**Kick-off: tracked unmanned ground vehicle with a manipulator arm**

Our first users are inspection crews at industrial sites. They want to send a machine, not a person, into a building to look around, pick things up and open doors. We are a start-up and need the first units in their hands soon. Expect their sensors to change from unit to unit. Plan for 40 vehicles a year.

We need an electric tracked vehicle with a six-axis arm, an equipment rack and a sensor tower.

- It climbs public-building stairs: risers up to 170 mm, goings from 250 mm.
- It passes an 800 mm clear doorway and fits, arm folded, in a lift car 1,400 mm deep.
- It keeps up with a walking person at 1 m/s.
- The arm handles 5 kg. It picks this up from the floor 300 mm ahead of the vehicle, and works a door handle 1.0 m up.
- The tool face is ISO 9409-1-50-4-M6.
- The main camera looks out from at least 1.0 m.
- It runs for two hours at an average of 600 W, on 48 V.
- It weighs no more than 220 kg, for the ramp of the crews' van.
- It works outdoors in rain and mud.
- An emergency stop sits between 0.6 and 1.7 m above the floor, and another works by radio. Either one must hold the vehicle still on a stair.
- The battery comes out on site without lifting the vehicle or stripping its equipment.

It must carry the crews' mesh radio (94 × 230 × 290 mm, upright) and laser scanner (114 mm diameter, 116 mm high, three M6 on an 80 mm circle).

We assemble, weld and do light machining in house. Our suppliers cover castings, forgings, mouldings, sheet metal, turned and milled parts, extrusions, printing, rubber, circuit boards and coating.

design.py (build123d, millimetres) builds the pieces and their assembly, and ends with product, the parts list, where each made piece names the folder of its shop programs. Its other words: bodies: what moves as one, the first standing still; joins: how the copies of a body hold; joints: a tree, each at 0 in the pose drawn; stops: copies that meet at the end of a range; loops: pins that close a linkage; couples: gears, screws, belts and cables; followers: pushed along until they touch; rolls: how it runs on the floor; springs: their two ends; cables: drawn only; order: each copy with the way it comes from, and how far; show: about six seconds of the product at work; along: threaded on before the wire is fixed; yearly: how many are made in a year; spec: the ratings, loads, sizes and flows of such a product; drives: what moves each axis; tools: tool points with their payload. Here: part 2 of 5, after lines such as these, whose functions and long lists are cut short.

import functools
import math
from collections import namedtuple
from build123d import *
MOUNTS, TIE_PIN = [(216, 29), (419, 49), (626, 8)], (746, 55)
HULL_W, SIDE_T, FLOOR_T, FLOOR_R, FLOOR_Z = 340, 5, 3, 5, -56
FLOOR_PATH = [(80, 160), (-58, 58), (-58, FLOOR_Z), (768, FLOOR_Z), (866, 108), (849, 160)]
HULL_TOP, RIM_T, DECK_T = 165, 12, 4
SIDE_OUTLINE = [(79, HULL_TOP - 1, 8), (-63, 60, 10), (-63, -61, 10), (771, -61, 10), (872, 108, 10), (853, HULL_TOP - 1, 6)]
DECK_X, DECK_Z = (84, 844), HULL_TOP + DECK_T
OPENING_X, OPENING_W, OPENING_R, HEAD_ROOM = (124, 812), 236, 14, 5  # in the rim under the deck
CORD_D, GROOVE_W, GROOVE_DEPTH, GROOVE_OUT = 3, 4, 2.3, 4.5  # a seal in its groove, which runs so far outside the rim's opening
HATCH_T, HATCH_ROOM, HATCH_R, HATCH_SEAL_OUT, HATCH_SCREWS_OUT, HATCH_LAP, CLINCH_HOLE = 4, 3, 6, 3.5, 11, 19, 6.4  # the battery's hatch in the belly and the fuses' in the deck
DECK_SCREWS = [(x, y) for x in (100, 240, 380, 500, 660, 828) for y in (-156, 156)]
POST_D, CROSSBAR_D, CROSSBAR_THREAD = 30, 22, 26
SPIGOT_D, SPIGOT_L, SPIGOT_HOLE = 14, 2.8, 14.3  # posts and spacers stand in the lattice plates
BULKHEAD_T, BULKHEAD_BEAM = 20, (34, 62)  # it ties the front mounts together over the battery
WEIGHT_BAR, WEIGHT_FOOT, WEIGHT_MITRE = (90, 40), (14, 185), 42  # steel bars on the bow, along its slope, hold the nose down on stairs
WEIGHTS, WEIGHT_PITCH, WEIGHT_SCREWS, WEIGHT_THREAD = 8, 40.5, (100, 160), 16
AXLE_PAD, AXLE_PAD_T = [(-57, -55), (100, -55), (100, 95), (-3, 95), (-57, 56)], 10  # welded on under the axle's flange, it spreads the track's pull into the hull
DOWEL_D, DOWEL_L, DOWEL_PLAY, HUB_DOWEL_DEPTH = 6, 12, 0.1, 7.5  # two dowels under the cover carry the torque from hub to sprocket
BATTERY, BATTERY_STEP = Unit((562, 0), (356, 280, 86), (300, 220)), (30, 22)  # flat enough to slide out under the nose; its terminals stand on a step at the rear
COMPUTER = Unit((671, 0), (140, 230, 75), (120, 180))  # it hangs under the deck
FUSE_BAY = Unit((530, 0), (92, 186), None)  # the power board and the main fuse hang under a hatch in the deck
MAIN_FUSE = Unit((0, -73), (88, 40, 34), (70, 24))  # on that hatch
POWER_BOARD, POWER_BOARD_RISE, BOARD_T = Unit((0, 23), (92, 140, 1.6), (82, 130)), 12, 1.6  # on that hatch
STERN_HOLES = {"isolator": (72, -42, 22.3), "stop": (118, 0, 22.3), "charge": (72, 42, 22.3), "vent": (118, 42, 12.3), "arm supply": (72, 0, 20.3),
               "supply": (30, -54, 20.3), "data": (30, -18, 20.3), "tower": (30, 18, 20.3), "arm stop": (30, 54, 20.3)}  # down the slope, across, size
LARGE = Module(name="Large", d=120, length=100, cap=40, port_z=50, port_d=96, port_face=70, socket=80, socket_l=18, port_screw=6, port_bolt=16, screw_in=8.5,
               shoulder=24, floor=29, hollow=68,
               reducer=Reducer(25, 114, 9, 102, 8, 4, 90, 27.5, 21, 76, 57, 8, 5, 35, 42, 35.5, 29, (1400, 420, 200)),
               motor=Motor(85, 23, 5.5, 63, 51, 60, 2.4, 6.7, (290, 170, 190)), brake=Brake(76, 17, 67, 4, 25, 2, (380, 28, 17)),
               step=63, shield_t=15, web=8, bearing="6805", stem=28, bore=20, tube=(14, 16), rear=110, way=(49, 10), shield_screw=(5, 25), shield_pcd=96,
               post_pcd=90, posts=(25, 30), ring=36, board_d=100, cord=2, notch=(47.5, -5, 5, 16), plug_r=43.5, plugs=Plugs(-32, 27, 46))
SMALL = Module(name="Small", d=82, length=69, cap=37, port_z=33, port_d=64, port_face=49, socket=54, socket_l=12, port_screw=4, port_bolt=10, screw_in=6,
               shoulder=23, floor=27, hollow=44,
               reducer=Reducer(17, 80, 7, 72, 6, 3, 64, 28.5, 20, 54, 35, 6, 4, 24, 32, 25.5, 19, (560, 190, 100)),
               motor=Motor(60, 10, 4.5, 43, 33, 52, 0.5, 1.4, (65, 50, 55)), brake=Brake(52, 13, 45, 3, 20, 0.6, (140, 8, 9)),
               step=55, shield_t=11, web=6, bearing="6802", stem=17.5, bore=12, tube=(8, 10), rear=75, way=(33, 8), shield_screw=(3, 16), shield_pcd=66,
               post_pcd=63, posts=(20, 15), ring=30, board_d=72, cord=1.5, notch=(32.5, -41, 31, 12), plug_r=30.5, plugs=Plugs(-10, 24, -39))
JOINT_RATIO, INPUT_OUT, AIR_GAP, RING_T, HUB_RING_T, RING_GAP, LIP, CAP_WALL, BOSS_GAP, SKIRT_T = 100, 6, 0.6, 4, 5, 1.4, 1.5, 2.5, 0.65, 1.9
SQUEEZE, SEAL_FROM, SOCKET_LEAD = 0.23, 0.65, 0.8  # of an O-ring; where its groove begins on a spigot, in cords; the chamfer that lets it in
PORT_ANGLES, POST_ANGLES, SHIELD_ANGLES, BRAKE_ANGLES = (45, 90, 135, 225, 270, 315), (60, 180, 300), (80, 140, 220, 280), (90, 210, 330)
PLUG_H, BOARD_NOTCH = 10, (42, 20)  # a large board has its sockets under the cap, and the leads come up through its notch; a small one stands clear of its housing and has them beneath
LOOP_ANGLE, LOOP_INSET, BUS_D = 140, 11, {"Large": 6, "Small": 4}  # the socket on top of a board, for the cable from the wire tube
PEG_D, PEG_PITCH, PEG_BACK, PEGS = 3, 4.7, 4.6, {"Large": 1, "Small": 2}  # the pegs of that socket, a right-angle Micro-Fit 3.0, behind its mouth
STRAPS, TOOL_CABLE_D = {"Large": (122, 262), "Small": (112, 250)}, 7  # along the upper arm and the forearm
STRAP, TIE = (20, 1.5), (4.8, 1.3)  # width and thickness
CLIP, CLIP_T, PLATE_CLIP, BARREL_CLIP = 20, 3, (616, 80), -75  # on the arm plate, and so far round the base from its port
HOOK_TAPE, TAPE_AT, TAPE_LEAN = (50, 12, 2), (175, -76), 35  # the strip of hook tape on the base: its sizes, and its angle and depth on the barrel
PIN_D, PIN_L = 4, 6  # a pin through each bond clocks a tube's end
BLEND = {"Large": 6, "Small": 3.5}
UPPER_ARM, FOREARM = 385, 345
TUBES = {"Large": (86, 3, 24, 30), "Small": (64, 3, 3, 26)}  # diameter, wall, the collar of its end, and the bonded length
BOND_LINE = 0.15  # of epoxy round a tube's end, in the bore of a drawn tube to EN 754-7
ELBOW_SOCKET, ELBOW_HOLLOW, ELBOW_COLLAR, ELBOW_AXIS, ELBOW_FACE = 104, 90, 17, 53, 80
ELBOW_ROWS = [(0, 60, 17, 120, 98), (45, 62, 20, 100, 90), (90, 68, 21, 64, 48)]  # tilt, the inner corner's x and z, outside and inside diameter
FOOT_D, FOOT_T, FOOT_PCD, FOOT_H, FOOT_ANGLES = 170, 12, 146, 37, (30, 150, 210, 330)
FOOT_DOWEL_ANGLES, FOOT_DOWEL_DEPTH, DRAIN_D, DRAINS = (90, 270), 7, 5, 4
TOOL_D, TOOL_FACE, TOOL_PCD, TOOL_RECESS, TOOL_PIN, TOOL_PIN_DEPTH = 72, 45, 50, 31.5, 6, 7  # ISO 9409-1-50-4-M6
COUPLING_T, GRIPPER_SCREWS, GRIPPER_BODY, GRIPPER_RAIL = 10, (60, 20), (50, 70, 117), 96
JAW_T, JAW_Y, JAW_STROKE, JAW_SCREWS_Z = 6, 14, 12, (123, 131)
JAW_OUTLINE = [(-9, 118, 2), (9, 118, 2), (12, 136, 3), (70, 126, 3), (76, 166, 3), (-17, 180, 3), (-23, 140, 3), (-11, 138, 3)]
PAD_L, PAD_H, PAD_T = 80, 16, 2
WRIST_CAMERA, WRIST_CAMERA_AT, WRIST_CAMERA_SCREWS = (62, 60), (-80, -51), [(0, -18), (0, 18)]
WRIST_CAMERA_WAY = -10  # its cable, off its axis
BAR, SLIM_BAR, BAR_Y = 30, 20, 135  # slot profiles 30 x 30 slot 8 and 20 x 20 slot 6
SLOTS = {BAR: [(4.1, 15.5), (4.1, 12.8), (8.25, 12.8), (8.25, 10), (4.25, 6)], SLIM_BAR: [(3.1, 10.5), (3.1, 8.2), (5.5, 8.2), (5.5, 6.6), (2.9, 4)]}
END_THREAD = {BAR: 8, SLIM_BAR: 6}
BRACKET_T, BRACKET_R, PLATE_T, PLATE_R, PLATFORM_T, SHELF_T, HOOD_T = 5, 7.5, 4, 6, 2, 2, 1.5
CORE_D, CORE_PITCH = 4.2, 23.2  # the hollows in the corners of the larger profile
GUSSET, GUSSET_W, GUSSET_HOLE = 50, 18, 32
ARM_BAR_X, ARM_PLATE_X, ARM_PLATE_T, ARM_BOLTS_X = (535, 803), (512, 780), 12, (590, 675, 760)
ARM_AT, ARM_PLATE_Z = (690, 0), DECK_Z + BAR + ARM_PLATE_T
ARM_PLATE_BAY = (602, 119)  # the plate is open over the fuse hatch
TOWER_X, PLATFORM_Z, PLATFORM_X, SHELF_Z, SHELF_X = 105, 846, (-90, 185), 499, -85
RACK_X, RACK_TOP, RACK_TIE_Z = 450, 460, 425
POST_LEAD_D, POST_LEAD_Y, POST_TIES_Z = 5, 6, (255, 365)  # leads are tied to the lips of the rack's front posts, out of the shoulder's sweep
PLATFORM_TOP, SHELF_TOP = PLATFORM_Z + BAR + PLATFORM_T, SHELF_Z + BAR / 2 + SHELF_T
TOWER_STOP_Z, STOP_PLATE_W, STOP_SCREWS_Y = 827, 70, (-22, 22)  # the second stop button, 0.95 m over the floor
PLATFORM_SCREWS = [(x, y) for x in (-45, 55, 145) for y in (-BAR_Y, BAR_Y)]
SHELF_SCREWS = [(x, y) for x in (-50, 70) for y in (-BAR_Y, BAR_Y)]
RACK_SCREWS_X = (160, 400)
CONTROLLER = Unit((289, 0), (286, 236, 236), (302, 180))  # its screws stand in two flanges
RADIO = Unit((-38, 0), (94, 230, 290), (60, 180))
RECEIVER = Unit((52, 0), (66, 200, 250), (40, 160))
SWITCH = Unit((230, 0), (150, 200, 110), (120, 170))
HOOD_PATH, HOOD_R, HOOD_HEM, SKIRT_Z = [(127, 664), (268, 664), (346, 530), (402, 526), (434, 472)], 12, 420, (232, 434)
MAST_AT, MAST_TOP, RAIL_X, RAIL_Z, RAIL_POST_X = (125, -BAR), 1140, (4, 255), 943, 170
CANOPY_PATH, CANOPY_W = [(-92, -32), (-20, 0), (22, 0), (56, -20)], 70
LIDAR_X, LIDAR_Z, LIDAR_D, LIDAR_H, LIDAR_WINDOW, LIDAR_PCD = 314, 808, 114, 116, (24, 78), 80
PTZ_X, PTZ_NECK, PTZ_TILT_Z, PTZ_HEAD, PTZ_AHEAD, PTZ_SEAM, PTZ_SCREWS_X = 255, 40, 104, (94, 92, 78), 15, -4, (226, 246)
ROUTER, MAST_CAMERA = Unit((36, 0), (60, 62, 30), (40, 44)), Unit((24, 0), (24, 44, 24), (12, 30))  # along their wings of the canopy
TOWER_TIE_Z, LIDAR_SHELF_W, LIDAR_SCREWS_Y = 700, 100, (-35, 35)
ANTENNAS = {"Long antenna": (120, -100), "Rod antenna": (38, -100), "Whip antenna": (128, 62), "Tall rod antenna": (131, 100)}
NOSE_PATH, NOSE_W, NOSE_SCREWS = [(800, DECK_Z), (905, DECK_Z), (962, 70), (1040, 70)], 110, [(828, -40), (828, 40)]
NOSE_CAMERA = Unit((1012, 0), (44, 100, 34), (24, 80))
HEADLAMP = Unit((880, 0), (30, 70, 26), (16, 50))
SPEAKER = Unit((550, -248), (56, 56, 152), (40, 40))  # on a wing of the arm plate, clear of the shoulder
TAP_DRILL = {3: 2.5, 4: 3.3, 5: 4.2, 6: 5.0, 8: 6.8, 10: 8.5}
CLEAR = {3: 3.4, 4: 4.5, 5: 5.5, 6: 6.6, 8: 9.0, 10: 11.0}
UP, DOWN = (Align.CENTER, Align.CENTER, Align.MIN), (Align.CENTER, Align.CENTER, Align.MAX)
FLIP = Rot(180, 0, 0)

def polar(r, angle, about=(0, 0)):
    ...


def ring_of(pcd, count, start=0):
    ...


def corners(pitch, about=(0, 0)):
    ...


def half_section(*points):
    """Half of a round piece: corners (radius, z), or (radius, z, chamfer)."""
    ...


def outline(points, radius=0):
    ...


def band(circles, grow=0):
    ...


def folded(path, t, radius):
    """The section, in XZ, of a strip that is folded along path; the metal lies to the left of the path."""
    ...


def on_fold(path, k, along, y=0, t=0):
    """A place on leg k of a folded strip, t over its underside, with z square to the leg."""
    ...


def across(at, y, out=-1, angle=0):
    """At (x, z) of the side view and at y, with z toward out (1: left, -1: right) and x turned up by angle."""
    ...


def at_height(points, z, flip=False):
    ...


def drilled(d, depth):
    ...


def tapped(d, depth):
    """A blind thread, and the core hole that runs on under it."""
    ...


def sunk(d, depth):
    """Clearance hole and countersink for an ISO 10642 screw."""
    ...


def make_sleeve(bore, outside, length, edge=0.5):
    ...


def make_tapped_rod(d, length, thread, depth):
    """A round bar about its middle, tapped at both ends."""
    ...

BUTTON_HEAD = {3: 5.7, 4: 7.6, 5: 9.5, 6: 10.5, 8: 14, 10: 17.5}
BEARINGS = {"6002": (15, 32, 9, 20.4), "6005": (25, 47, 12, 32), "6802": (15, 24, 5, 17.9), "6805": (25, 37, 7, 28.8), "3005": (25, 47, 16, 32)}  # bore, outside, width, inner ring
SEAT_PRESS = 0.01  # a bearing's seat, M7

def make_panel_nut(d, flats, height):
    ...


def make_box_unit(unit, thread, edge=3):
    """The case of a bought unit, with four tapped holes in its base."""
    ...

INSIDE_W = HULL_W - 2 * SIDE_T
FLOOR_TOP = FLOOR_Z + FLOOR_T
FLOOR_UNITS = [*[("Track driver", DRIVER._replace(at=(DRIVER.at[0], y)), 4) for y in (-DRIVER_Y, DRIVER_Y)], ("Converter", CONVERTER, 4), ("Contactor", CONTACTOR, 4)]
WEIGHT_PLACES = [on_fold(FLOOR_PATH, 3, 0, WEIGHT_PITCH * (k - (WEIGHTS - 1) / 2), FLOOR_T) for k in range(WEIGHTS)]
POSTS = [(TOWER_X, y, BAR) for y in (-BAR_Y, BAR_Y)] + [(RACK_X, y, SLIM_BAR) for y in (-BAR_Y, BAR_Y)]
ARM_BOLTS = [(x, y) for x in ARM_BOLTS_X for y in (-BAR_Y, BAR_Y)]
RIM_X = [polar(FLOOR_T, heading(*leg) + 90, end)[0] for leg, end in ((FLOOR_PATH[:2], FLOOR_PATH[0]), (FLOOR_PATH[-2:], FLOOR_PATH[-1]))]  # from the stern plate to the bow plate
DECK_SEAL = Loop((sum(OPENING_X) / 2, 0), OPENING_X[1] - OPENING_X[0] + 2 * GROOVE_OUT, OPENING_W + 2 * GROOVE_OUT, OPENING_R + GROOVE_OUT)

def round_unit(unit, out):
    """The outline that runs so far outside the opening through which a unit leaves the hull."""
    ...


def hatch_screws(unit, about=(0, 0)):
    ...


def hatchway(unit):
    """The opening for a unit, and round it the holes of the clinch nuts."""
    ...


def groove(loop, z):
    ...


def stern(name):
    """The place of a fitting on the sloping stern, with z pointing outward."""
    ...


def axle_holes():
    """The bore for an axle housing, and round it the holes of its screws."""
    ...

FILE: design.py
def make_hull_side():
    with BuildPart() as side:
        with BuildSketch():
            add(outline(SIDE_OUTLINE))
            add(axle_holes(), mode=Mode.SUBTRACT)
            with Locations(*MOUNTS):
                Circle(SPIGOT_HOLE / 2, mode=Mode.SUBTRACT)
        extrude(amount=SIDE_T)
    return side.part


def make_axle_pad():
    with BuildPart() as pad:
        with BuildSketch():
            add(outline(AXLE_PAD, 8))
            add(axle_holes(), mode=Mode.SUBTRACT)
        extrude(amount=AXLE_PAD_T)
    return pad.part


def make_hull_floor():
    with BuildPart() as floor:
        extrude(folded(FLOOR_PATH, FLOOR_T, FLOOR_R), amount=INSIDE_W / 2, both=True)
        for unit, thread in [(u, t) for _, u, t in FLOOR_UNITS]:
            with Locations(*[(*p, FLOOR_TOP) for p in corners(unit.screws, unit.at)]):
                drilled(CLEAR[thread], FLOOR_T)
        extrude(Plane.XY.offset(FLOOR_Z) * hatchway(BATTERY), amount=FLOOR_T, mode=Mode.SUBTRACT)
        with Locations(*[place * Pos(along, 0) for place in WEIGHT_PLACES for along in WEIGHT_SCREWS]):
            drilled(CLEAR[8], FLOOR_T)
        for name, (_, _, d) in STERN_HOLES.items():
            with Locations(stern(name)):
                drilled(d, FLOOR_T)
    return floor.part


def head_pocket(bar):
    """Room in the rim for the head of a post's screw."""
    return BUTTON_HEAD[END_THREAD[bar]] + 3


def make_hull_rim():
    with BuildPart() as rim:
        with BuildSketch():
            with Locations((sum(RIM_X) / 2, 0)):
                RectangleRounded(RIM_X[1] - RIM_X[0], INSIDE_W, 1)
            with Locations(DECK_SEAL.at):
                RectangleRounded(OPENING_X[1] - OPENING_X[0], OPENING_W, OPENING_R, mode=Mode.SUBTRACT)
        extrude(amount=RIM_T)
        extrude(groove(DECK_SEAL, RIM_T), amount=-GROOVE_DEPTH, mode=Mode.SUBTRACT)
        for places, thread in ((DECK_SCREWS + NOSE_SCREWS, 6), (ARM_BOLTS, 8)):
            with Locations(*at_height(places, RIM_T)):
                drilled(thread, RIM_T)
        for x, y, bar in POSTS:
            with Locations((x, y, RIM_T)):
                drilled(head_pocket(bar), HEAD_ROOM)
    return rim.part


DECK_NUTS = corners(CONTROLLER.screws, CONTROLLER.at) + hatch_screws(FUSE_BAY, FUSE_BAY.at)


def make_deck():
    with BuildPart() as deck:
        with BuildSketch():
            with Locations((sum(DECK_X) / 2, 0)):
                RectangleRounded(DECK_X[1] - DECK_X[0], HULL_W, 2)
            for places, d in ((DECK_SCREWS + NOSE_SCREWS, CLEAR[6]), (ARM_BOLTS, CLEAR[8]), (corners(CONTROLLER.screws, CONTROLLER.at), CLINCH_HOLE), (corners(COMPUTER.screws, COMPUTER.at), CLEAR[6]),
                              *[([(x, y)], CLEAR[END_THREAD[bar]]) for x, y, bar in POSTS]):
                with Locations(*places):
                    Circle(d / 2, mode=Mode.SUBTRACT)
            add(hatchway(FUSE_BAY), mode=Mode.SUBTRACT)
        extrude(amount=DECK_T)
    return deck.part


BATTERY_FEET = [(corners(BATTERY.screws), 5)]
FUSE_FEET = [(corners(POWER_BOARD.screws, POWER_BOARD.at), 3), (corners(MAIN_FUSE.screws, MAIN_FUSE.at), 4)]


def make_hatch(unit, feet):
    with BuildPart() as hatch:
        with BuildSketch():
            RectangleRounded(*round_unit(unit, HATCH_LAP)[1:3], HATCH_R)
        extrude(amount=HATCH_T)
        extrude(groove(round_unit(unit, HATCH_SEAL_OUT), HATCH_T), amount=-GROOVE_DEPTH, mode=Mode.SUBTRACT)
        for places, d in ((hatch_screws(unit), 5), *feet):
            with Locations(*at_height(places, 0, flip=True)):
                sunk(d, HATCH_T)
    return hatch.part


def make_battery_hatch():
    return make_hatch(BATTERY, BATTERY_FEET)


def make_fuse_hatch():
    return make_hatch(FUSE_BAY, FUSE_FEET)


def make_clinch_nut():
    with BuildPart() as nut:
        revolve(half_section((2.5, -0.9), (CLINCH_HOLE / 2, -0.9), (CLINCH_HOLE / 2, 0), (4.35, 0), (4.35, 2), (2.5, 2)), Axis.Z)
    return nut.part


def make_crossbar():
    return make_tapped_rod(CROSSBAR_D, INSIDE_W, 10, CROSSBAR_THREAD)


BULKHEAD_INSIDE = BATTERY.size[1] / 2 + HATCH_ROOM
BULKHEAD_HOLES = [Pos(out * INSIDE_W / 2, MOUNTS[-1][1], BULKHEAD_T / 2) * Rot(0, 90 * out, 0) for out in (-1, 1)]


def make_bulkhead():
    side, leg, (under, top) = INSIDE_W / 2, BULKHEAD_INSIDE, BULKHEAD_BEAM
    half = [(leg, under, 3), (leg, FLOOR_TOP), (side - 6, FLOOR_TOP), (side, FLOOR_TOP + 6), (side, top)]  # its corners clear the weld between floor and side
    with BuildPart() as bulkhead:
        extrude(outline([*half, *[(-x, *rest) for x, *rest in half[::-1]]]), amount=BULKHEAD_T)
        with Locations(*BULKHEAD_HOLES):
            drilled(10, side - leg)
    return bulkhead.part


WEIGHT_BACK = WEIGHT_FOOT[0] + WEIGHT_BAR[0] * math.tan(math.radians(WEIGHT_MITRE))


def make_counterweight():
    (back, front), (deep, wide) = WEIGHT_FOOT, WEIGHT_BAR
    with BuildPart() as weight:  # it stands on z = 0, and its mitred end leaves room for the battery
        extrude(Plane.XZ * outline([(back, 0), (front, 0), (front, deep), (WEIGHT_BACK, deep)]), amount=wide / 2, both=True)
        with Locations(*[Pos(along, 0) * FLIP for along in WEIGHT_SCREWS]):
            tapped(8, WEIGHT_THREAD)
    return weight.part


def make_gland():
    with BuildPart() as gland:  # M20 x 1.5
        revolve(half_section((6.5, -14), (10, -14), (10, 0), (12, 0), (12, 16), (9, 22), (6.5, 22)), Axis.Z)
        add(make_panel_nut(20, 24, 5))
    return gland.part


def make_grommet(hole, wall):
    r = hole / 2
    with BuildPart() as grommet:
        revolve(half_section((r - 3, -2, 1), (r + 1.5, -2, 1), (r + 1.5, 0), (r, 0), (r, wall), (r + 1.5, wall), (r + 1.5, wall + 2, 1), (r - 3, wall + 2, 1)), Axis.Z)
    return grommet.part


def make_panel_body(collar, behind, deep):
    """A fitting for a 22 mm hole, with its contact block behind the panel."""
    with BuildPart() as body:
        revolve(half_section((0, -deep), (behind / 2, -deep), (behind / 2, -15), (11, -15), (11, 0), (collar / 2, 0), (collar / 2, 11, 1), (0, 11)), Axis.Z)
    return body.part


def make_stop_button():
    with BuildPart() as button:
        add(make_panel_body(29.5, 21, 44))
        with Locations((0, 0, 11)):
            drilled(16.2, 14)
        with Locations((0, 0, 6)):
            drilled(19.2, 9)
    return button.part


def make_stop_mushroom():
    with BuildPart() as head:
        revolve(half_section((0, 2), (9.5, 2), (9.5, 6), (8, 6), (8, 20), (20, 22), (20, 31), (16, 36), (8, 39), (0, 39)), Axis.Z)
    return head.part


def make_isolator():
    with BuildPart() as switch:  # its case lies behind the panel, on z = 0, and its neck and key pass through
        revolve(half_section((0, -40), (23, -40, 2), (23, 0, 1), (11, 0), (11, 16), (0, 16)), Axis.Z)
        with Locations((0, 0, 16)):
            Box(18, 6, 16, align=UP)
    return switch.part


def make_vent():
    with BuildPart() as vent:  # M12 x 1.5
        revolve(half_section((0, -10), (6, -10), (6, 0), (7.5, 0), (7.5, 6, 1), (0, 6)), Axis.Z)
        add(make_panel_nut(12, 16, 3))
    return vent.part


def make_charge_socket():
    with BuildPart() as socket:
        add(make_panel_body(30, 20, 26))
        with Locations((0, 0, 11)):
            drilled(18, 9)
    return socket.part


def make_battery():
    (long, wide, high), (step, drop) = BATTERY.size, BATTERY_STEP
    with BuildPart() as battery:
        add(make_box_unit(BATTERY, 5, 8))
        with Locations((-long / 2, 0, high)):
            Box(2 * step, wide - 60, 2 * drop, mode=Mode.SUBTRACT)
        with Locations(*[(step / 2 - long / 2, y, high - drop) for y in (-80, 80)]):
            Cylinder(9, 8, align=UP)
        with Locations((long / 2, 0, high / 2), *[Pos(0, y, high / 2) * Rot(0, 0, 90) for y in (-wide / 2, wide / 2)]):  # recessed grips
            Box(50, 110, 30, mode=Mode.SUBTRACT)
    return battery.part


def make_finned_unit(unit, thread):
    with BuildPart() as case:
        add(make_box_unit(unit, thread))
        with Locations((0, 0, unit.size[2])), GridLocations(1, 10, 1, int(unit.size[1] / 10) - 1):
            Box(unit.size[0] - 30, 5, 6, align=DOWN, mode=Mode.SUBTRACT)
    return case.part


def make_studded_unit(unit):
    with BuildPart() as case:
        add(make_box_unit(unit, 4, 6))
        with Locations(*[(x * unit.size[0] / 4, 0, unit.size[2]) for x in (-1, 1)]):
            Cylinder(6, 10, align=UP)
    return case.part


def make_power_board():
    with BuildPart() as board:
        with BuildSketch():
            RectangleRounded(*POWER_BOARD.size[:2], 3)
            with Locations(*corners(POWER_BOARD.screws)):
                Circle(1.6, mode=Mode.SUBTRACT)
        extrude(amount=BOARD_T)
    return board.part


# ---------------------------------------------------------------- arm: joint modules
def port(m):
    """The face of a housing's port, with z pointing into it."""
    return Pos(m.port_face, 0, -m.port_z) * Rot(0, -90, 0)


def radial(d, z, angles=PORT_ANGLES):
    """Where the screws that hold a spigot in its socket, or other radial holes, enter a diameter d."""
    return [Rot(0, 0, angle) * Pos(d / 2, 0, z) * Rot(0, 90, 0) for angle in angles]


def gland_depth(m):
    return round((1 - SQUEEZE) * m.cord, 2)


def spigot(m, d, z):
    """The outside of a spigot for a socket d, from its shoulder at z, with the groove for its O-ring."""
    r, root, near = d / 2 - 0.03, d / 2 - gland_depth(m), z + round(SEAL_FROM * m.cord, 1)
    far = near + round(1.35 * m.cord, 1)
    return [(r, z), (r, near), (root, near), (root, far), (r, far), (r, z + m.socket_l - 0.5, 0.6)]


def cap_gland(m):
    """The counterbore for the O-ring under the cap's rim."""
    return m.rear + 1 + 2.4 * m.cord


def spread(pcd, angles):
    return [polar(pcd / 2, angle) for angle in angles]


def flange_holes(m):
    return ring_of(m.reducer.pcd, m.reducer.screws, 180 / m.reducer.screws)


def output_holes(m):
    return ring_of(m.reducer.output_pcd, m.reducer.output_screws, 180 / m.reducer.output_screws * (m is LARGE))


def input_face(m):
    return m.reducer.depth + INPUT_OUT


def board_depth(m):
    return m.step + m.shield_t + m.posts[0]


@functools.cache
def housing_skin(m, spare=0):
    """Barrel and port, blended; spare lengthens all three ends."""
    with BuildPart() as skin:
        with Locations((0, 0, -m.length / 2)):
            Cylinder(m.d / 2, m.length + 60)
        with Locations(port(m) * Pos(0, 0, -spare)):
            Cylinder(m.port_d / 2, m.port_face + spare, align=UP, rotation=(0, 0, 90))
        fillet([e for e in skin.edges() if e.geom_type not in (GeomType.LINE, GeomType.CIRCLE)], BLEND[m.name])
        with Locations((0, 0, spare)):
            Box(2 * m.d, 2 * m.d, m.length + 2 * spare, align=DOWN, mode=Mode.INTERSECT)
    return skin.part


def housing_bores(m):
    """From the seat back: (diameter, depth) of the reducer's bore, the stator's, the shoulder, the end shield's register and the rear room."""
    return [(m.reducer.body, m.reducer.depth + 1), (m.motor.d + 0.05, m.motor.seat), (m.motor.d - 2, m.step), (m.rear, m.step + 4), (m.rear + 1, m.length)]


def make_housing(m):
    bores = housing_bores(m)
    steps = [corner for (d, end), start in zip(bores, [0] + [depth for _, depth in bores]) for corner in ((d / 2, -start), (d / 2, -end))]
    with BuildPart() as housing:
        add(housing_skin(m))
        revolve(half_section((0, 0), *steps, (0, -m.length)), Axis.Z, mode=Mode.SUBTRACT)
        Cone(m.reducer.body / 2, m.reducer.body / 2 + 0.4, 0.4, align=DOWN, mode=Mode.SUBTRACT)
        with Locations(Pos(0, 0, -m.length) * FLIP):
            drilled(cap_gland(m), gland_depth(m))
        with Locations(port(m) * FLIP):
            drilled(m.socket, m.socket_l)
            drilled(m.hollow, m.socket_l + 2.5)
            Cone(m.socket / 2, m.socket / 2 + SOCKET_LEAD, SOCKET_LEAD, align=DOWN, mode=Mode.SUBTRACT)
        with Locations(Pos(m.way[0], 0, -m.step) * FLIP):  # the cable's way from the port to the board
            drilled(m.way[1], m.step - m.port_z + 6)
        with Locations(*[port(m) * p for p in radial(m.port_d, m.screw_in)]):
            sunk(m.port_screw, (m.port_d - m.socket) / 2 + 1)
        with Locations(*flange_holes(m)):
            tapped(m.reducer.screw, 2 * m.reducer.screw)
        with Locations(*at_height(spread(m.shield_pcd, SHIELD_ANGLES), -m.step, flip=True)):
            tapped(m.shield_screw[0], m.shield_screw[1] - m.shield_t + 2)
    return housing.part


def make_large_housing():
    return make_housing(LARGE)


def make_small_housing():
    return make_housing(SMALL)


def make_reducer_housing(m):
    r = m.reducer
    with BuildPart() as case:
        revolve(half_section((r.shaft / 2 + 0.4, -r.depth), (r.body / 2, -r.depth, 0.8), (r.body / 2, 0), (r.flange_d / 2, 0), (r.flange_d / 2, r.flange_t), (r.body / 2, r.flange_t),
                             (r.body / 2, r.face - 3, 0.8), (r.output_d / 2 + 0.2, r.face - 3), (r.output_d / 2 + 0.2, 2), (r.shaft / 2 + 0.4, 2)), Axis.Z)
        with Locations(*at_height(flange_holes(m), r.flange_t)):
            drilled(r.screw + 0.5, r.flange_t)
    return case.part


def make_reducer_output(m):
    r = m.reducer
    with BuildPart() as output:  # it turns on its own crossed roller bearing
        revolve(half_section((r.shaft / 2 + 0.2, 2.3), (r.output_d / 2, 2.3), (r.output_d / 2, r.face, 0.5), (r.shaft / 2 + 0.2, r.face)), Axis.Z)
        with Locations(*at_height(output_holes(m), r.face)):
            drilled(r.output_screw, 2.5 * r.output_screw)
    return output.part


def make_wave_generator(m):
    r, back = m.reducer, -input_face(m)
    with BuildPart() as shaft:
        revolve(half_section((r.bore / 2, back), (r.input_d / 2, back, 0.4), (r.input_d / 2, -r.depth - 0.3), (r.shaft / 2, -r.depth - 0.3), (r.shaft / 2, r.face - 1), (r.bore / 2, r.face - 1)), Axis.Z)
        with Locations(*at_height(ring_of(r.input_pcd, 4), back, flip=True)):
            drilled(3, 5.5)
    return shaft.part


def make_stator(m):
    with BuildPart() as stack:
        add(make_sleeve(m.motor.gap_d, m.motor.d, m.motor.stack, 0.2))
        with PolarLocations(m.motor.gap_d / 2, 18):
            Box(2.4, 1.2, m.motor.stack, align=UP, mode=Mode.SUBTRACT)
    return stack.part


def make_end_winding(m):
    return make_sleeve(m.motor.gap_d + 2.6, m.motor.d - 4.4, m.motor.ends, 1.4)


def make_magnet_rotor(m):
    return make_sleeve(m.motor.bore, m.motor.gap_d - 2 * AIR_GAP, m.motor.stack + 4, 0.3)


def rotor_hub(m):
    """The depth of the rotor shaft's hub, where its screws bear."""
    return input_face(m) + 5 * math.ceil((m.motor.seat + 2 - input_face(m) + 4) / 5) - 4.5


def make_rotor_shaft(m):
    face, seat, stem = input_face(m), m.motor.bore / 2 - 0.02, BEARINGS[m.bearing][0] / 2 + 0.005
    collar, shoulder, end = m.motor.seat - m.motor.stack - 2, m.step + m.shield_t - m.web, board_depth(m) - RING_GAP - LIP
    pilot, rim = m.reducer.input_d / 2 + 0.01, m.motor.bore / 2 + 2
    with BuildPart() as shaft:
        revolve(half_section((pilot, 3 - face, 0.4), (rim, 3 - face, 0.4), (rim, -collar), (seat, -collar), (seat, -rotor_hub(m), 0.4), (m.stem / 2, -rotor_hub(m)), (m.stem / 2, -shoulder),
                             (stem, -shoulder), (stem, -end, 0.4), (m.bore / 2, -end), (m.bore / 2, -face), (pilot, -face)), Axis.Z)
        with Locations(*at_height(ring_of(m.reducer.input_pcd, 4), -face)):
            drilled(CLEAR[3], rotor_hub(m) - face)
    return shaft.part


def make_large_rotor_shaft():
    return make_rotor_shaft(LARGE)


def make_small_rotor_shaft():
    return make_rotor_shaft(SMALL)


def make_end_shield(m):
    seat, width = BEARINGS[m.bearing][1] - SEAT_PRESS, BEARINGS[m.bearing][2]
    back, inner, r = -m.shield_t, m.web - m.shield_t, m.rear / 2 - 0.05
    with BuildPart() as shield:  # its rim stands on z = 0
        revolve(half_section((m.motor.d / 2 - 1, 0), (r, 0, 0.4), (r, back, 0.4), (seat / 2 - 1.5, back), (seat / 2 - 1.5, inner - width - 0.2), (seat / 2, inner - width - 0.2),
                             (seat / 2, inner, 0.4), (m.motor.d / 2 - 1, inner)), Axis.Z)
        with BuildSketch():  # notch for the bus cable, the motor's leads and their bends
            middle, first, last, wide = m.notch
            SlotArc(Edge.make_three_point_arc(*[polar(middle, angle) for angle in (first, (first + last) / 2, last)]), wide)
            with Locations(*[Location(polar(middle + wide / 2, angle), angle) for angle in (first, last)]):
                Rectangle(wide, wide)
        extrude(amount=back, mode=Mode.SUBTRACT)
        with Locations(*at_height(spread(m.shield_pcd, SHIELD_ANGLES), back, flip=True)):
            drilled(CLEAR[m.shield_screw[0]], m.shield_t)
        with Locations(*at_height(spread(m.post_pcd, POST_ANGLES), back, flip=True)):
            drilled(3, m.shield_t)
        with Locations(*at_height(spread(m.brake.pcd, BRAKE_ANGLES), back, flip=True)):
            drilled(m.brake.screw, m.web)
    return shield.part


def make_large_end_shield():
    return make_end_shield(LARGE)


def make_small_end_shield():
    return make_end_shield(SMALL)


def make_brake_body(m):
    b, hub = m.brake, BEARINGS[m.bearing][0] / 2 + 3.4
    with BuildPart() as body:  # friction plate, armature and coil
        revolve(half_section((hub, 0), (b.d / 2, 0), (b.d / 2, -b.length, 0.6), (hub, -b.length), (hub, -5.6), (b.pcd / 2 - 3.5, -5.6), (b.pcd / 2 - 3.5, -2.5), (hub, -2.5)), Axis.Z)
        with Locations(*spread(b.pcd, BRAKE_ANGLES)):
            drilled(CLEAR[b.screw], b.length)
    return body.part


def hub_section(m, play=0):
    """The outside of the brake's hub, whose two flats drive the disc."""
    stem = BEARINGS[m.bearing][0] / 2
    with BuildSketch() as section:
        Circle(stem + 3 + play)
        Rectangle(2 * stem + 10, 2 * (stem + 1.8 + play), mode=Mode.INTERSECT)
    return section.sketch


def make_brake_hub(m):
    stem, _, width, inner = BEARINGS[m.bearing]
    with BuildPart() as hub:  # 0.04 tight on the rotor shaft; its neck stops on the bearing's inner ring
        extrude(Plane.XY.offset(-0.5) * hub_section(m), amount=-9.5)
        with Locations((0, 0, m.web - width)):
            Cylinder(inner / 2, m.web - width + 1, align=DOWN)
            drilled(stem - 0.03, 12)
    return hub.part


def make_brake_disc(m):
    with BuildPart() as disc:  # it floats on the hub
        with BuildSketch(Plane.XY.offset(-2.55)):
            Circle(m.brake.pcd / 2 - 4)
            add(hub_section(m, 0.03), mode=Mode.SUBTRACT)
        extrude(amount=-3)
    return disc.part


def on_board(m, angle):
    """An angle of the module as it is on the joint board, which lies face down with its x toward the motor's socket."""
    return m.plugs.motor - angle


def make_joint_board(m):
    with BuildPart() as board:
        with BuildSketch():
            Circle(m.board_d / 2)
            Circle(m.tube[1] / 2 + 1, mode=Mode.SUBTRACT)
            with Locations(*spread(m.post_pcd, [on_board(m, angle) for angle in POST_ANGLES])):
                Circle(1.6, mode=Mode.SUBTRACT)
            with Locations(Rot(0, 0, on_board(m, LOOP_ANGLE)) * Pos(m.board_d / 2 - LOOP_INSET, -PEG_BACK)):
                with GridLocations(PEG_PITCH, 0, PEGS[m.name], 1):
                    Circle(PEG_D / 2, mode=Mode.SUBTRACT)
            if m is LARGE:
                with Locations(Rot(0, 0, on_board(m, 0)) * Pos(m.board_d / 2, 0)):
                    RectangleRounded(m.board_d - 2 * BOARD_NOTCH[0], BOARD_NOTCH[1], 3, mode=Mode.SUBTRACT)
        extrude(amount=BOARD_T)
    return board.part


def make_large_joint_board():
    return make_joint_board(LARGE)


def make_small_joint_board():
    return make_joint_board(SMALL)


def wire_tube_end(m):
    return board_depth(m) + BOARD_T + RING_GAP + HUB_RING_T


def ring_screw(r):
    return Pos(r, 0, HUB_RING_T / 2) * Rot(0, 90, 0)


def make_motor_ring(m):
    bore, eye = BEARINGS[m.bearing][0] / 2 + 0.03, m.bore / 2 + 0.5
    with BuildPart() as ring:  # its lip stops on the end of the rotor shaft
        revolve(half_section((eye, 0), (m.ring / 2, 0, 0.3), (m.ring / 2, RING_T, 0.3), (bore, RING_T, 0.3), (bore, LIP), (eye, LIP)), Axis.Z)
    return ring.part


def make_tube_bush(m):
    bore, r = m.tube[1] / 2 + 0.05, m.tube[1] / 2 + 1.02
    with BuildPart() as bush:  # in the middle of the board, it carries the free end of the wire tube
        revolve(half_section((bore, -BOARD_T, 0.3), (r, -BOARD_T, 0.2), (r, 0), (r + 1.2, 0), (r + 1.2, 1), (bore, 1)), Axis.Z)
    return bush.part


def make_output_ring(m):
    with BuildPart() as ring:
        add(make_sleeve(m.tube[1] + 0.05, m.ring, HUB_RING_T, 0.3))
        with Locations(ring_screw(m.ring / 2)):
            drilled(3, m.ring / 2)
    return ring.part


def make_set_screw():
    with BuildPart() as screw:
        revolve(half_section((0, -6), (1.5, -6, 0.35), (1.5, 0), (0, 0)), Axis.Z)
        with BuildSketch():
            RegularPolygon(0.75, 6, major_radius=False)
        extrude(amount=-2, mode=Mode.SUBTRACT)
    return screw.part


def make_wire_tube(m):
    with BuildPart() as tube:
        with BuildSketch(Plane.XY.offset(m.floor - LIP)):
            Circle(m.tube[1] / 2)
            Circle(m.tube[0] / 2, mode=Mode.SUBTRACT)
        extrude(amount=LIP - m.floor - wire_tube_end(m))
    return tube.part


def make_large_wire_tube():
    return make_wire_tube(LARGE)


def make_small_wire_tube():
    return make_wire_tube(SMALL)


def skirt(m):
    """The inner side of an output flange: seat and lip for the wire tube, pilot on the reducer's output, and the skirt over the reducer's screws."""
    r, hem, inside = m.reducer, (1 if m is LARGE else m.reducer.flange_t + 0.5), m.d / 2 - SKIRT_T
    eye, seat = m.tube[0] / 2, m.tube[1] / 2 + 0.06
    return [(eye, m.floor, 0.5), (eye, m.floor - LIP), (seat, m.floor - LIP), (seat, r.face, 0.3),
            (r.output_d / 2 + 0.02, r.face), (r.output_d / 2 + 0.02, r.face - 2, 0.3), (inside, r.face - 2), (inside, hem), (m.d / 2, hem, 0.4)]


def make_flange(m, socket, hollow):
    end = m.shoulder + m.socket_l - 0.5
    with BuildPart() as flange:
        revolve(half_section(*skirt(m), (m.d / 2, m.shoulder, 1.5), *spigot(m, socket, m.shoulder), (hollow / 2, end), (hollow / 2, m.floor)), Axis.Z)
        with Locations(*at_height(output_holes(m), m.floor)):
            drilled(CLEAR[m.reducer.output_screw], m.floor - m.reducer.face)
        with Locations(*radial(socket, m.shoulder + m.screw_in)):
            drilled(m.port_screw, (socket - hollow) / 2 + 0.5)
    return flange.part


def make_shoulder_flange():
    return make_flange(LARGE, LARGE.socket, LARGE.hollow)


def make_elbow_flange():
    return make_flange(LARGE, ELBOW_SOCKET, ELBOW_HOLLOW)


def make_wrist_flange():
    return make_flange(SMALL, SMALL.socket, SMALL.hollow)


FOOT_DRAINS = radial(LARGE.d, LARGE.reducer.face - 2.1 - DRAIN_D / 2, range(0, 360, 360 // DRAINS))


def make_arm_foot():
    m = LARGE
    with BuildPart() as foot:
        revolve(half_section(*skirt(m), (m.d / 2, FOOT_H - FOOT_T), (FOOT_D / 2, FOOT_H - FOOT_T, 1.5), (FOOT_D / 2, FOOT_H, 0.5), (m.hollow / 2 + 4, FOOT_H), (m.hollow / 2 + 4, m.floor)), Axis.Z)
        with Locations(*at_height(output_holes(m), m.floor)):
            drilled(CLEAR[m.reducer.output_screw], m.floor - m.reducer.face)
        with Locations(*at_height(spread(FOOT_PCD, FOOT_ANGLES), FOOT_H)):
            drilled(CLEAR[8], FOOT_T)
        with Locations(*at_height(spread(FOOT_PCD, FOOT_DOWEL_ANGLES), FOOT_H)):
            drilled(DOWEL_D + DOWEL_PLAY, FOOT_T)
        with Locations(*FOOT_DRAINS):  # the skirt opens upward, and would hold the rain
            drilled(DRAIN_D, SKIRT_T + 1)
    return foot.part


def make_cap(m):
    r, rim, top, lip = m.d / 2, -m.length, -m.length - m.cap, m.rear / 2 + 0.2
    seat, crown = -board_depth(m) - BOARD_T - m.posts[1] - BOSS_GAP, r - 2.5
    with BuildPart() as cap:  # its rim stops on the housing; its bosses press rubber washers onto the pillars
        outside = [(0, top), (crown, top, 5), (r, rim), (lip, rim), (lip, 2.5 - m.length), (lip - 1.5, 2.5 - m.length)]
        revolve(Plane.XZ * outline([*outside, (lip - 1.5, rim - 3), (r - CAP_WALL - 0.5, rim - 7), (crown - CAP_WALL, top + CAP_WALL, 2.5), (0, top + CAP_WALL)]), Axis.Z)
        with Locations(*at_height(spread(m.post_pcd, POST_ANGLES), seat)):
            Cylinder(4, seat - top - 1.5, align=DOWN)
            drilled(CLEAR[3], seat - top)
    return cap.part


def make_large_cap():
    return make_cap(LARGE)


def make_small_cap():
    return make_cap(SMALL)


def make_camera_cap():
    (x, z), r = WRIST_CAMERA_AT, WRIST_CAMERA[0] / 2
    with BuildPart() as cap:
        with BuildSketch(Plane.XY.offset(z)):
            add(band([(x, 0, r), (-SMALL.d / 2 - 18, 0, 16)]))
        extrude(amount=-6)
        rib = [(x + 6, z - 3), (-SMALL.d / 2 - 2, z - 3), (-SMALL.d / 2 - 2, -SMALL.length - 6), (1.6 - SMALL.d / 2, -SMALL.length - 6), (2.6 - SMALL.d / 2, -SMALL.length - 26), (-SMALL.d / 2 - 3, -SMALL.length - 26)]
        extrude(Plane.XZ * outline(rib), amount=7, both=True)
        add(make_cap(SMALL))
        with Locations(*[(x + u, v, z) for u, v in WRIST_CAMERA_SCREWS]):
            drilled(CLEAR[4], 6)
        with Locations((x + WRIST_CAMERA_WAY, 0, z)):
            drilled(TOOL_CABLE_D + 3, 6)
    return cap.part


def make_o_ring(bore, cord):
    with BuildPart() as seal:
        Torus((bore + cord) / 2, cord / 2)
    return seal.part


# ---------------------------------------------------------------- arm: links and tool
def plug_pins(m):
    """Two holes, of which the one on the tube's side takes the pin."""
    d, wall, collar, bonded = TUBES[m.name]
    return radial(d - 2 * wall, -collar - bonded / 2, (0, 180))


def make_tube_end(m):
    d, wall, collar, bonded = TUBES[m.name]
    plug, end = d / 2 - wall - BOND_LINE, m.socket_l - 0.5
    with BuildPart() as sleeve:  # its spigot stands on z = 0
        revolve(half_section((m.hollow / 2, end), *spigot(m, m.socket, 0)[::-1], (m.port_d / 2, 0, 0.5), (m.port_d / 2, -collar, 0.5), (plug, -collar),
                             (plug, -collar - bonded, 0.6), (plug - 3, -collar - bonded), (plug - 3, -collar - 4), (m.hollow / 2, -collar + 1)), Axis.Z)
        with Locations(*radial(m.socket, m.screw_in)):
            drilled(m.port_screw, (m.socket - m.hollow) / 2 + 0.5)
        with Locations(*plug_pins(m)):
            drilled(PIN_D, 4)
    return sleeve.part


def make_upper_arm_end():
    return make_tube_end(LARGE)


def make_forearm_end():
    return make_tube_end(SMALL)


TUBE_L = {"Large": UPPER_ARM - 2 * LARGE.port_face - 2 * TUBES["Large"][2], "Small": FOREARM - ELBOW_FACE - SMALL.port_face - 2 * TUBES["Small"][2]}


def tube_pins(m):
    d, _, _, bonded = TUBES[m.name]
    return [place for z in (bonded / 2, TUBE_L[m.name] - bonded / 2) for place in radial(d, z, [180])]


def make_arm_tube(m):
    d, wall, _, _ = TUBES[m.name]
    with BuildPart() as tube:
        with BuildSketch():
            Circle(d / 2)
            Circle(d / 2 - wall, mode=Mode.SUBTRACT)
        extrude(amount=TUBE_L[m.name])
        with Locations(*tube_pins(m)):
            drilled(PIN_D, wall + 1)
    return tube.part


def make_upper_arm_tube():
    return make_arm_tube(LARGE)


def make_forearm_tube():
    return make_arm_tube(SMALL)


ELBOW_PORT = Pos(ELBOW_FACE, 0, ELBOW_AXIS) * Rot(0, -90, 0)


@functools.cache
def elbow_body(inside, spare=0):
    """The bend from the joint's face to the forearm's port: its skin, or the room in it; spare lengthens both ends."""
    planes = [Plane((x - outer / 2 * math.cos(math.radians(tilt)), 0, z + outer / 2 * math.sin(math.radians(tilt))), x_dir=Vector(1, 0, 0).rotate(Axis.Y, tilt), z_dir=Vector(0, 0, 1).rotate(Axis.Y, tilt))
              for tilt, x, z, outer, _ in ELBOW_ROWS]
    sections = [plane * Rot(0, 0, 180) * Face(Wire.make_circle(row[3 + inside] / 2)) for plane, row in zip(planes, ELBOW_ROWS)]
    with BuildPart() as body:
        loft(sections)
        extrude(sections[0], amount=-ELBOW_COLLAR - spare)
        extrude(sections[-1], amount=ELBOW_FACE - ELBOW_ROWS[-1][1] + spare)
    return body.part


def make_elbow():
    with BuildPart() as elbow:
        add(elbow_body(False))
        add(elbow_body(True, 2), mode=Mode.SUBTRACT)
        for face, d, depth in ((Location(), ELBOW_SOCKET, LARGE.socket_l), (ELBOW_PORT, SMALL.socket, SMALL.socket_l)):
            with Locations(face * FLIP):
                drilled(d, depth)
                Cone(d / 2, d / 2 + SOCKET_LEAD, SOCKET_LEAD, align=DOWN, mode=Mode.SUBTRACT)
        with Locations(*radial(LARGE.d, LARGE.screw_in)):
            sunk(LARGE.port_screw, (LARGE.d - ELBOW_SOCKET) / 2 + 1)
        with Locations(*[ELBOW_PORT * p for p in radial(SMALL.port_d, SMALL.screw_in)]):
            sunk(SMALL.port_screw, (SMALL.port_d - SMALL.socket) / 2 + 1)
    return elbow.part


def make_tool_flange():
    m, face = SMALL, TOOL_FACE - SMALL.shoulder
    with BuildPart() as flange:
        revolve(half_section((m.socket / 2, 0, SOCKET_LEAD), (TOOL_D / 2, 0, 0.5), (TOOL_D / 2, face, 1), (TOOL_RECESS / 2, face, 0.4), (TOOL_RECESS / 2, m.socket_l), (m.socket / 2, m.socket_l)), Axis.Z)
        with Locations(*at_height(ring_of(TOOL_PCD, 4, 45), face)):
            drilled(6, face - m.socket_l)
        with Locations((TOOL_PCD / 2, 0, face)):
            drilled(TOOL_PIN, TOOL_PIN_DEPTH)
        with Locations(*radial(TOOL_D, m.screw_in)):
            sunk(m.port_screw, (TOOL_D - m.socket) / 2 + 1)
    return flange.part


def make_gripper_coupling():
    with BuildPart() as coupling:
        revolve(half_section((7, -4), (TOOL_RECESS / 2 - 0.02, -4, 0.5), (TOOL_RECESS / 2 - 0.02, 0), (TOOL_D / 2, 0, 0.5), (TOOL_D / 2, COUPLING_T, 0.5), (7, COUPLING_T)), Axis.Z)
        with Locations(*at_height(ring_of(TOOL_PCD, 4, 45), COUPLING_T)):
            sunk(6, COUPLING_T)
        with Locations(*at_height(corners(GRIPPER_SCREWS), COUPLING_T)):
            drilled(4, COUPLING_T)
        with Locations((TOOL_PCD / 2, 0, COUPLING_T)):
            drilled(TOOL_PIN + 0.1, COUPLING_T)
    return coupling.part


GRIPPER_SOCKET = Pos(-GRIPPER_BODY[0] / 2 - 18, 0, 20) * Rot(0, -90, 0)


def make_gripper_body():
    wide, deep, long = GRIPPER_BODY
    with BuildPart() as body:
        Box(wide, deep, long - 20, align=UP)
        fillet(body.edges().filter_by(Axis.Z), 14)
        Cylinder(TOOL_D / 2, 6, align=UP)
        with Locations((0, 0, long)):
            Box(wide - 6, GRIPPER_RAIL, 22, align=DOWN)
            Box(12.2, GRIPPER_RAIL - 8, 6, align=DOWN, mode=Mode.SUBTRACT)
        with Locations((0, 0, long - 5.9)):
            Box(18.2, GRIPPER_RAIL - 8, 8.2, align=DOWN, mode=Mode.SUBTRACT)
        extrude(Plane.XZ * outline([(wide / 2 - 2, 9), (wide / 2 + 16, 9, 6), (wide / 2 + 24, 42, 3), (wide / 2 - 2, 42)]), amount=5, both=True)  # the cover of its driver
        with Locations(GRIPPER_SOCKET):
            Cylinder(6, 20, align=DOWN)
        with Locations(*at_height(corners(GRIPPER_SCREWS), 6)):
            drilled(CLEAR[4], 6)
    return body.part

def make_jaw_carrier():
    long, post = GRIPPER_BODY[2], JAW_Y + JAW_T
    with BuildPart() as carrier:  # a rack, and the post that the jaw is screwed to
        with Locations((4.75, 6, long - 6)):
            Box(8.5, 52, 8, align=DOWN)
        with Locations((3.25, post + 6, long - 7)):
            Box(5.5, 12, 2, align=UP)
        with Locations((0, post + 6, long - 5.7)):
            Box(12, 12, 24, align=UP)
        with Locations(*[across((0, z), post + 12, 1) for z in JAW_SCREWS_Z]):
            drilled(CLEAR[4], 12)
    return carrier.part


def make_jaw():
    with BuildPart() as jaw:
        with BuildSketch():
            add(outline(JAW_OUTLINE))
            with Locations(*[(0, z) for z in JAW_SCREWS_Z]):
                Circle(2, mode=Mode.SUBTRACT)
        extrude(amount=JAW_T)
    return jaw.part


PAD_SECTION = [(-JAW_T / 2 - PAD_T, -PAD_T), (JAW_T / 2 + PAD_T, -PAD_T), (JAW_T / 2 + PAD_T, PAD_H - PAD_T), (JAW_T / 2, PAD_H - PAD_T), (JAW_T / 2, 0), (-JAW_T / 2, 0), (-JAW_T / 2, PAD_H - PAD_T), (-JAW_T / 2 - PAD_T, PAD_H - PAD_T)]


def make_jaw_pad():
    with BuildPart() as pad:
        extrude(outline(PAD_SECTION), amount=PAD_L)
    return pad.part


def make_wrist_camera():
    d, long = WRIST_CAMERA
    with BuildPart() as camera:
        revolve(half_section((0, 0), (d / 2, 0, 1), (d / 2, 9), (d / 2 - 1.5, 10), (d / 2 - 1.5, long, 2), (d / 2 - 7, long), (d / 2 - 9, long - 4), (0, long - 4)), Axis.Z)
        with Locations(*at_height(WRIST_CAMERA_SCREWS, 0, flip=True)):
            drilled(4, 10)
    return camera.part


def make_strap(d, wide, t):
    """Round a tube, and the tool cable that lies on its +x side."""
    held = [(0, 0, d / 2), ((d + TOOL_CABLE_D) / 2, 0, TOOL_CABLE_D / 2 + 0.2)]
    with BuildPart() as strap:
        with BuildSketch():
            add(band(held, t))
            add(band(held), mode=Mode.SUBTRACT)
        extrude(amount=wide / 2, both=True)
    return strap.part


def make_post_tie(leads):
    """Round a post of the rack, and the leads that lie on its +x face, so far from its middle."""
    (wide, t), r = TIE, SLIM_BAR / 20
    corner = SLIM_BAR / 2 - r
    held = [(-corner, corner, r), (-corner, -corner, r), (corner, -corner, r), *[((SLIM_BAR + POST_LEAD_D) / 2, y, POST_LEAD_D / 2 + 0.2) for y in leads], (corner, corner, r)]
    with BuildPart() as tie:
        with BuildSketch():
            add(band(held, t))
            add(band(held), mode=Mode.SUBTRACT)
        extrude(amount=wide / 2, both=True)
    return tie.part


def make_cable_clip(barrel=0):
    """The cable runs along x; on a barrel of this diameter the pad is hollow to suit."""
    with BuildPart() as clip:
        with Locations((0, 0, CLIP_T)):
            Box(CLIP, CLIP, CLIP_T + bool(barrel), align=DOWN)
        with Locations(Pos(0, 0, CLIP_T + TOOL_CABLE_D / 2) * Rot(0, 90, 0)):
            Cylinder(TOOL_CABLE_D / 2 + 2, 8)
            Cylinder(TOOL_CABLE_D / 2 + 0.1, CLIP, mode=Mode.SUBTRACT)
        if barrel:
            with Locations(Pos(0, 0, -barrel / 2) * Rot(0, 90, 0)):
                Cylinder(barrel / 2, CLIP, mode=Mode.SUBTRACT)
    return clip.part


def make_hook_tape():
    long, wide, t = HOOK_TAPE
    with BuildPart() as tape:  # on the barrel, whose axis is z
        Cylinder(LARGE.d / 2 + t, 2 * long, rotation=(0, 0, 180))
        Cylinder(LARGE.d / 2, 2 * long, rotation=(0, 0, 180), mode=Mode.SUBTRACT)
        with Locations(Pos(LARGE.d / 2, 0) * Rot(TAPE_LEAN, 0, 0)):
            Box(30, long, wide, mode=Mode.INTERSECT)
    return tape.part


# ---------------------------------------------------------------- rack and tower
# A bar lies along z from 0: its profile, its length, its tapped ends, and its cross holes as (place, axis, thread).
Bar = namedtuple("Bar", "size length ends holes")
RAIL_POST_L = RAIL_Z - BAR / 2 - PLATFORM_TOP
RACK_BARS_Z = (DECK_Z + 34, RACK_TOP - SLIM_BAR / 2)
BARS = {
    "Arm bar": Bar(BAR, ARM_BAR_X[1] - ARM_BAR_X[0], (), [(x - ARM_BAR_X[0], "x", 8) for x in ARM_BOLTS_X]),
    "Tower post": Bar(BAR, PLATFORM_Z - DECK_Z, (0, 1), [*[(z - DECK_Z, "x", 6) for z in RACK_BARS_Z], (SHELF_Z - DECK_Z, "x", 8), (TOWER_TIE_Z - DECK_Z, "y", 8)]),
    "Platform bar": Bar(BAR, PLATFORM_X[1] - PLATFORM_X[0], (), [(TOWER_X - PLATFORM_X[0], "x", 8), (BAR / 2, "y", 8), (PLATFORM_X[1] - PLATFORM_X[0] - BAR / 2, "y", 8)]),
    "Tower tie": Bar(BAR, 2 * BAR_Y - BAR, (0, 1), [(BAR_Y - BAR / 2, "y", 8)]),
    "Shelf bar": Bar(BAR, TOWER_X - BAR / 2 - SHELF_X, (1,), []),
    "Mast": Bar(BAR, MAST_TOP - PLATFORM_TOP, (0, 1), [(RAIL_Z - PLATFORM_TOP, "y", 8)]),
    "Head rail": Bar(BAR, RAIL_X[1] - RAIL_X[0], (), [(MAST_AT[0] - RAIL_X[0], "y", 8), (RAIL_POST_X - RAIL_X[0], "x", 8), *[(x - RAIL_X[0], "x", 6) for x in PTZ_SCREWS_X]]),
    "Rail post": Bar(BAR, RAIL_POST_L, (0, 1), []),
    "Rack post": Bar(SLIM_BAR, RACK_TOP - DECK_Z, (0,), [*[(z - DECK_Z, "x", 6) for z in RACK_BARS_Z], (RACK_TIE_Z - DECK_Z, "y", 6)]),
    "Rack bar": Bar(SLIM_BAR, RACK_X - SLIM_BAR / 2 - TOWER_X - BAR / 2, (0, 1), []),
    "Rack tie": Bar(SLIM_BAR, 2 * BAR_Y - SLIM_BAR, (0, 1), []),
}
END_DEPTH = {8: 22, 6: 18}


def slot_profile(size):
    with BuildSketch() as profile:
        RectangleRounded(size, size, size / 20)
        slot = outline([*SLOTS[size], *[(-x, y) for x, y in SLOTS[size][::-1]]])
        with PolarLocations(0, 4):
            add(slot, mode=Mode.SUBTRACT)
        Circle(TAP_DRILL[END_THREAD[size]] / 2, mode=Mode.SUBTRACT)
        if size == BAR:
            with GridLocations(CORE_PITCH, CORE_PITCH, 2, 2):
                Circle(CORE_D / 2, mode=Mode.SUBTRACT)
    return profile.sketch


def make_bar(name):
    size, length, ends, holes = BARS[name]
    with BuildPart() as bar:
        extrude(slot_profile(size), amount=length)
        for end in ends:
            with Locations(Pos(0, 0, length) if end else FLIP):
                drilled(END_THREAD[size], END_DEPTH[END_THREAD[size]])
        for z, axis, thread in holes:
            with Locations(Pos(0, 0, z) * (Rot(0, 90, 0) if axis == "x" else Rot(90, 0, 0))):
                Cylinder(CLEAR[thread] / 2, size, mode=Mode.SUBTRACT)
    return bar.part


def make_arm_bar():
    return make_bar("Arm bar")


def make_tower_post():
    return make_bar("Tower post")


def make_platform_bar():
    return make_bar("Platform bar")


def make_tower_tie():
    return make_bar("Tower tie")


def make_shelf_bar():
    return make_bar("Shelf bar")


def make_mast():
    return make_bar("Mast")


def make_head_rail():
    return make_bar("Head rail")


def make_rail_post():
    return make_bar("Rail post")


def make_rack_post():
    return make_bar("Rack post")


def make_rack_bar():
    return make_bar("Rack bar")


def make_rack_tie():
    return make_bar("Rack tie")


SLOT_NUT = {BAR: (5, 14, 13.6, 4), SLIM_BAR: (4, 10, 8.6, 2.6)}  # thread, length, width, height
GUSSET_SCREWS = [(Pos(BRACKET_T, 0, GUSSET_HOLE) * Rot(0, 90, 0), 5), (Pos(GUSSET_HOLE, 0, BRACKET_T), 4)]


def make_slot_nut(size):
    thread, long, wide, high = SLOT_NUT[size]
    with BuildPart() as nut:  # its shoulders lie on z = 0, under the lips of the slot
        Box(long, wide, high, align=DOWN)
        drilled(thread, high)
    return nut.part


def make_gusset():
    with BuildPart() as gusset:  # its legs lie on z = 0 and x = 0
        extrude(Plane.XZ * outline([(0, 0), (GUSSET, 0), (GUSSET, BRACKET_T), (BRACKET_T, GUSSET), (0, GUSSET)]), amount=GUSSET_W / 2, both=True)
        with Locations((BRACKET_T, 0, BRACKET_T)):
            Box(GUSSET, GUSSET_W - 4, GUSSET, align=(Align.MIN, Align.CENTER, Align.MIN), mode=Mode.SUBTRACT)
        for place, d in GUSSET_SCREWS:
            with Locations(place):
                drilled(CLEAR[d], BRACKET_T)
    return gusset.part


def make_plate(span, width, t, holes):
    """A flat plate from span[0] to span[1], with holes as (places, diameter)."""
    with BuildPart() as plate:
        with BuildSketch():
            with Locations((sum(span) / 2, 0)):
                RectangleRounded(span[1] - span[0], width, 4)
            for places, d in holes:
                with Locations(*places):
                    Circle(d / 2, mode=Mode.SUBTRACT)
        extrude(amount=t)
    return plate.part


RACK_SCREWS = [(x, y) for x in RACK_SCREWS_X for y in (-BAR_Y, BAR_Y)]
FOOT_BOLTS, FOOT_DOWELS = [[polar(FOOT_PCD / 2, angle, ARM_AT) for angle in angles] for angles in (FOOT_ANGLES, FOOT_DOWEL_ANGLES)]
PLATFORM_WAY, RACK_WAY, WAY_D = (70, 0), (370, 0), 50  # cable holes


def make_arm_plate():
    (back, front), side, (x, y) = ARM_PLATE_X, BAR_Y + BAR / 2, SPEAKER.at
    wing, (bay, half) = SPEAKER.size[0] / 2 + 4, ARM_PLATE_BAY
    with BuildPart() as plate:
        with BuildSketch():
            add(outline([(back, y - wing), (x + wing, y - wing), (x + wing, -side), (front, -side), (front, side), (back, side), (back, half), (bay, half), (bay, -half), (back, -half)], 6))
            for places, d in ((ARM_BOLTS, CLEAR[8]), (FOOT_BOLTS, 8), ([ARM_AT], 60), (corners(SPEAKER.screws, SPEAKER.at), CLEAR[4])):
                with Locations(*places):
                    Circle(d / 2, mode=Mode.SUBTRACT)
        extrude(amount=ARM_PLATE_T)
        with Locations(*at_height(FOOT_DOWELS, ARM_PLATE_T)):
            drilled(DOWEL_D, FOOT_DOWEL_DEPTH)
    return plate.part


def make_platform():
    return make_plate(PLATFORM_X, 2 * BAR_Y + BAR, PLATFORM_T, [(PLATFORM_SCREWS, CLEAR[5]), ([MAST_AT, (RAIL_POST_X, 0), *[(TOWER_X, y) for y in (-BAR_Y, BAR_Y)]], CLEAR[8]),
                                                            (ANTENNAS.values(), 12.3), ([PLATFORM_WAY], WAY_D)])


def make_computer_shelf():
    return make_plate((SHELF_X, TOWER_X - BAR / 2 - 1), 2 * BAR_Y + BAR, SHELF_T, [(SHELF_SCREWS, CLEAR[5]), *[(corners(unit.screws, unit.at), CLEAR[4]) for unit in (RADIO, RECEIVER)], ([RADIO.at, RECEIVER.at], WAY_D)])


def make_stop_plate():
    """Its x runs up the tower."""
    return make_plate((TOWER_STOP_Z - 21, PLATFORM_Z + BAR), STOP_PLATE_W, PLATFORM_T, [([(PLATFORM_Z + BAR / 2, y) for y in STOP_SCREWS_Y], CLEAR[5]), ([(TOWER_STOP_Z, 0)], STERN_HOLES["stop"][2])])


def make_rack_shelf():
    return make_plate((TOWER_X + BAR / 2 + 14, RACK_X - SLIM_BAR), 2 * BAR_Y + SLIM_BAR - 2, SHELF_T, [(RACK_SCREWS, CLEAR[4]), (corners(SWITCH.screws, SWITCH.at), CLEAR[4]), ([RACK_WAY], WAY_D)])


LIDAR_PATH = [(PLATFORM_X[1], PLATFORM_Z + BAR), (PLATFORM_X[1], LIDAR_Z - BRACKET_T), (LIDAR_X + LIDAR_D / 2 + 2, LIDAR_Z - BRACKET_T)]
LIDAR_SCREWS = ring_of(LIDAR_PCD, 3)


def make_lidar_shelf():
    with BuildPart() as shelf:
        extrude(folded(LIDAR_PATH, BRACKET_T, BRACKET_R), amount=LIDAR_SHELF_W / 2, both=True)
        with Locations(*[on_fold(LIDAR_PATH, 0, BAR / 2, y, BRACKET_T) for y in LIDAR_SCREWS_Y]):
            drilled(CLEAR[5], BRACKET_T)
        with Locations(*[(LIDAR_X + x, y, LIDAR_Z) for x, y in LIDAR_SCREWS]):
            drilled(CLEAR[6], BRACKET_T)
    return shelf.part


def make_canopy():
    with BuildPart() as canopy:
        extrude(folded(CANOPY_PATH, PLATE_T, PLATE_R), amount=CANOPY_W / 2, both=True)
        with Locations((0, 0, PLATE_T)):
            drilled(CLEAR[8], PLATE_T)
        for leg, unit in ((0, ROUTER), (2, MAST_CAMERA)):
            with Locations(*[on_fold(CANOPY_PATH, leg, *p, PLATE_T) for p in corners(unit.screws, unit.at)]):
                drilled(CLEAR[3], PLATE_T)
    return canopy.part


def make_nose_bracket():
    with BuildPart() as bracket:
        extrude(folded(NOSE_PATH, BRACKET_T, BRACKET_R), amount=NOSE_W / 2, both=True)
        for places, z, d in ((NOSE_SCREWS, DECK_Z, 6), (corners(HEADLAMP.screws, HEADLAMP.at), DECK_Z, 3), (corners(NOSE_CAMERA.screws, NOSE_CAMERA.at), NOSE_PATH[-1][1], 4)):
            with Locations(*at_height(places, z + BRACKET_T)):
                drilled(CLEAR[d], BRACKET_T)
    return bracket.part


HOOD_Y = BAR_Y + SLIM_BAR / 2
HOOD_SCREWS = [(x, RACK_BARS_Z[1]) for x in (190, 370)]


def make_hood_side():
    (back, top), *slope, (front, eaves) = HOOD_PATH
    with BuildPart() as side:
        with BuildSketch():
            add(outline([(back - 2, HOOD_HEM, 3), (front + 4, HOOD_HEM, 3), (front + 4, eaves + 2, 3), *[(x + 3, z + 4, HOOD_R) for x, z in slope[::-1]], (back - 2, top + 4, 3)]))
            with Locations(*HOOD_SCREWS):
                Circle(3, mode=Mode.SUBTRACT)
        extrude(amount=HOOD_T)
    return side.part


def make_hood_roof():
    with BuildPart() as roof:
        extrude(folded(HOOD_PATH, HOOD_T, HOOD_R), amount=HOOD_Y, both=True)
    return roof.part


def make_hood_skirt():
    back, front = HOOD_PATH[0][0] - 2, HOOD_PATH[-1][0] + 4
    with BuildPart() as apron:
        extrude(outline([(back, SKIRT_Z[0] + 20, 20), (front, SKIRT_Z[0], 20), (front, SKIRT_Z[1], 3), (back, SKIRT_Z[1], 3)]), amount=HOOD_T)
    return apron.part
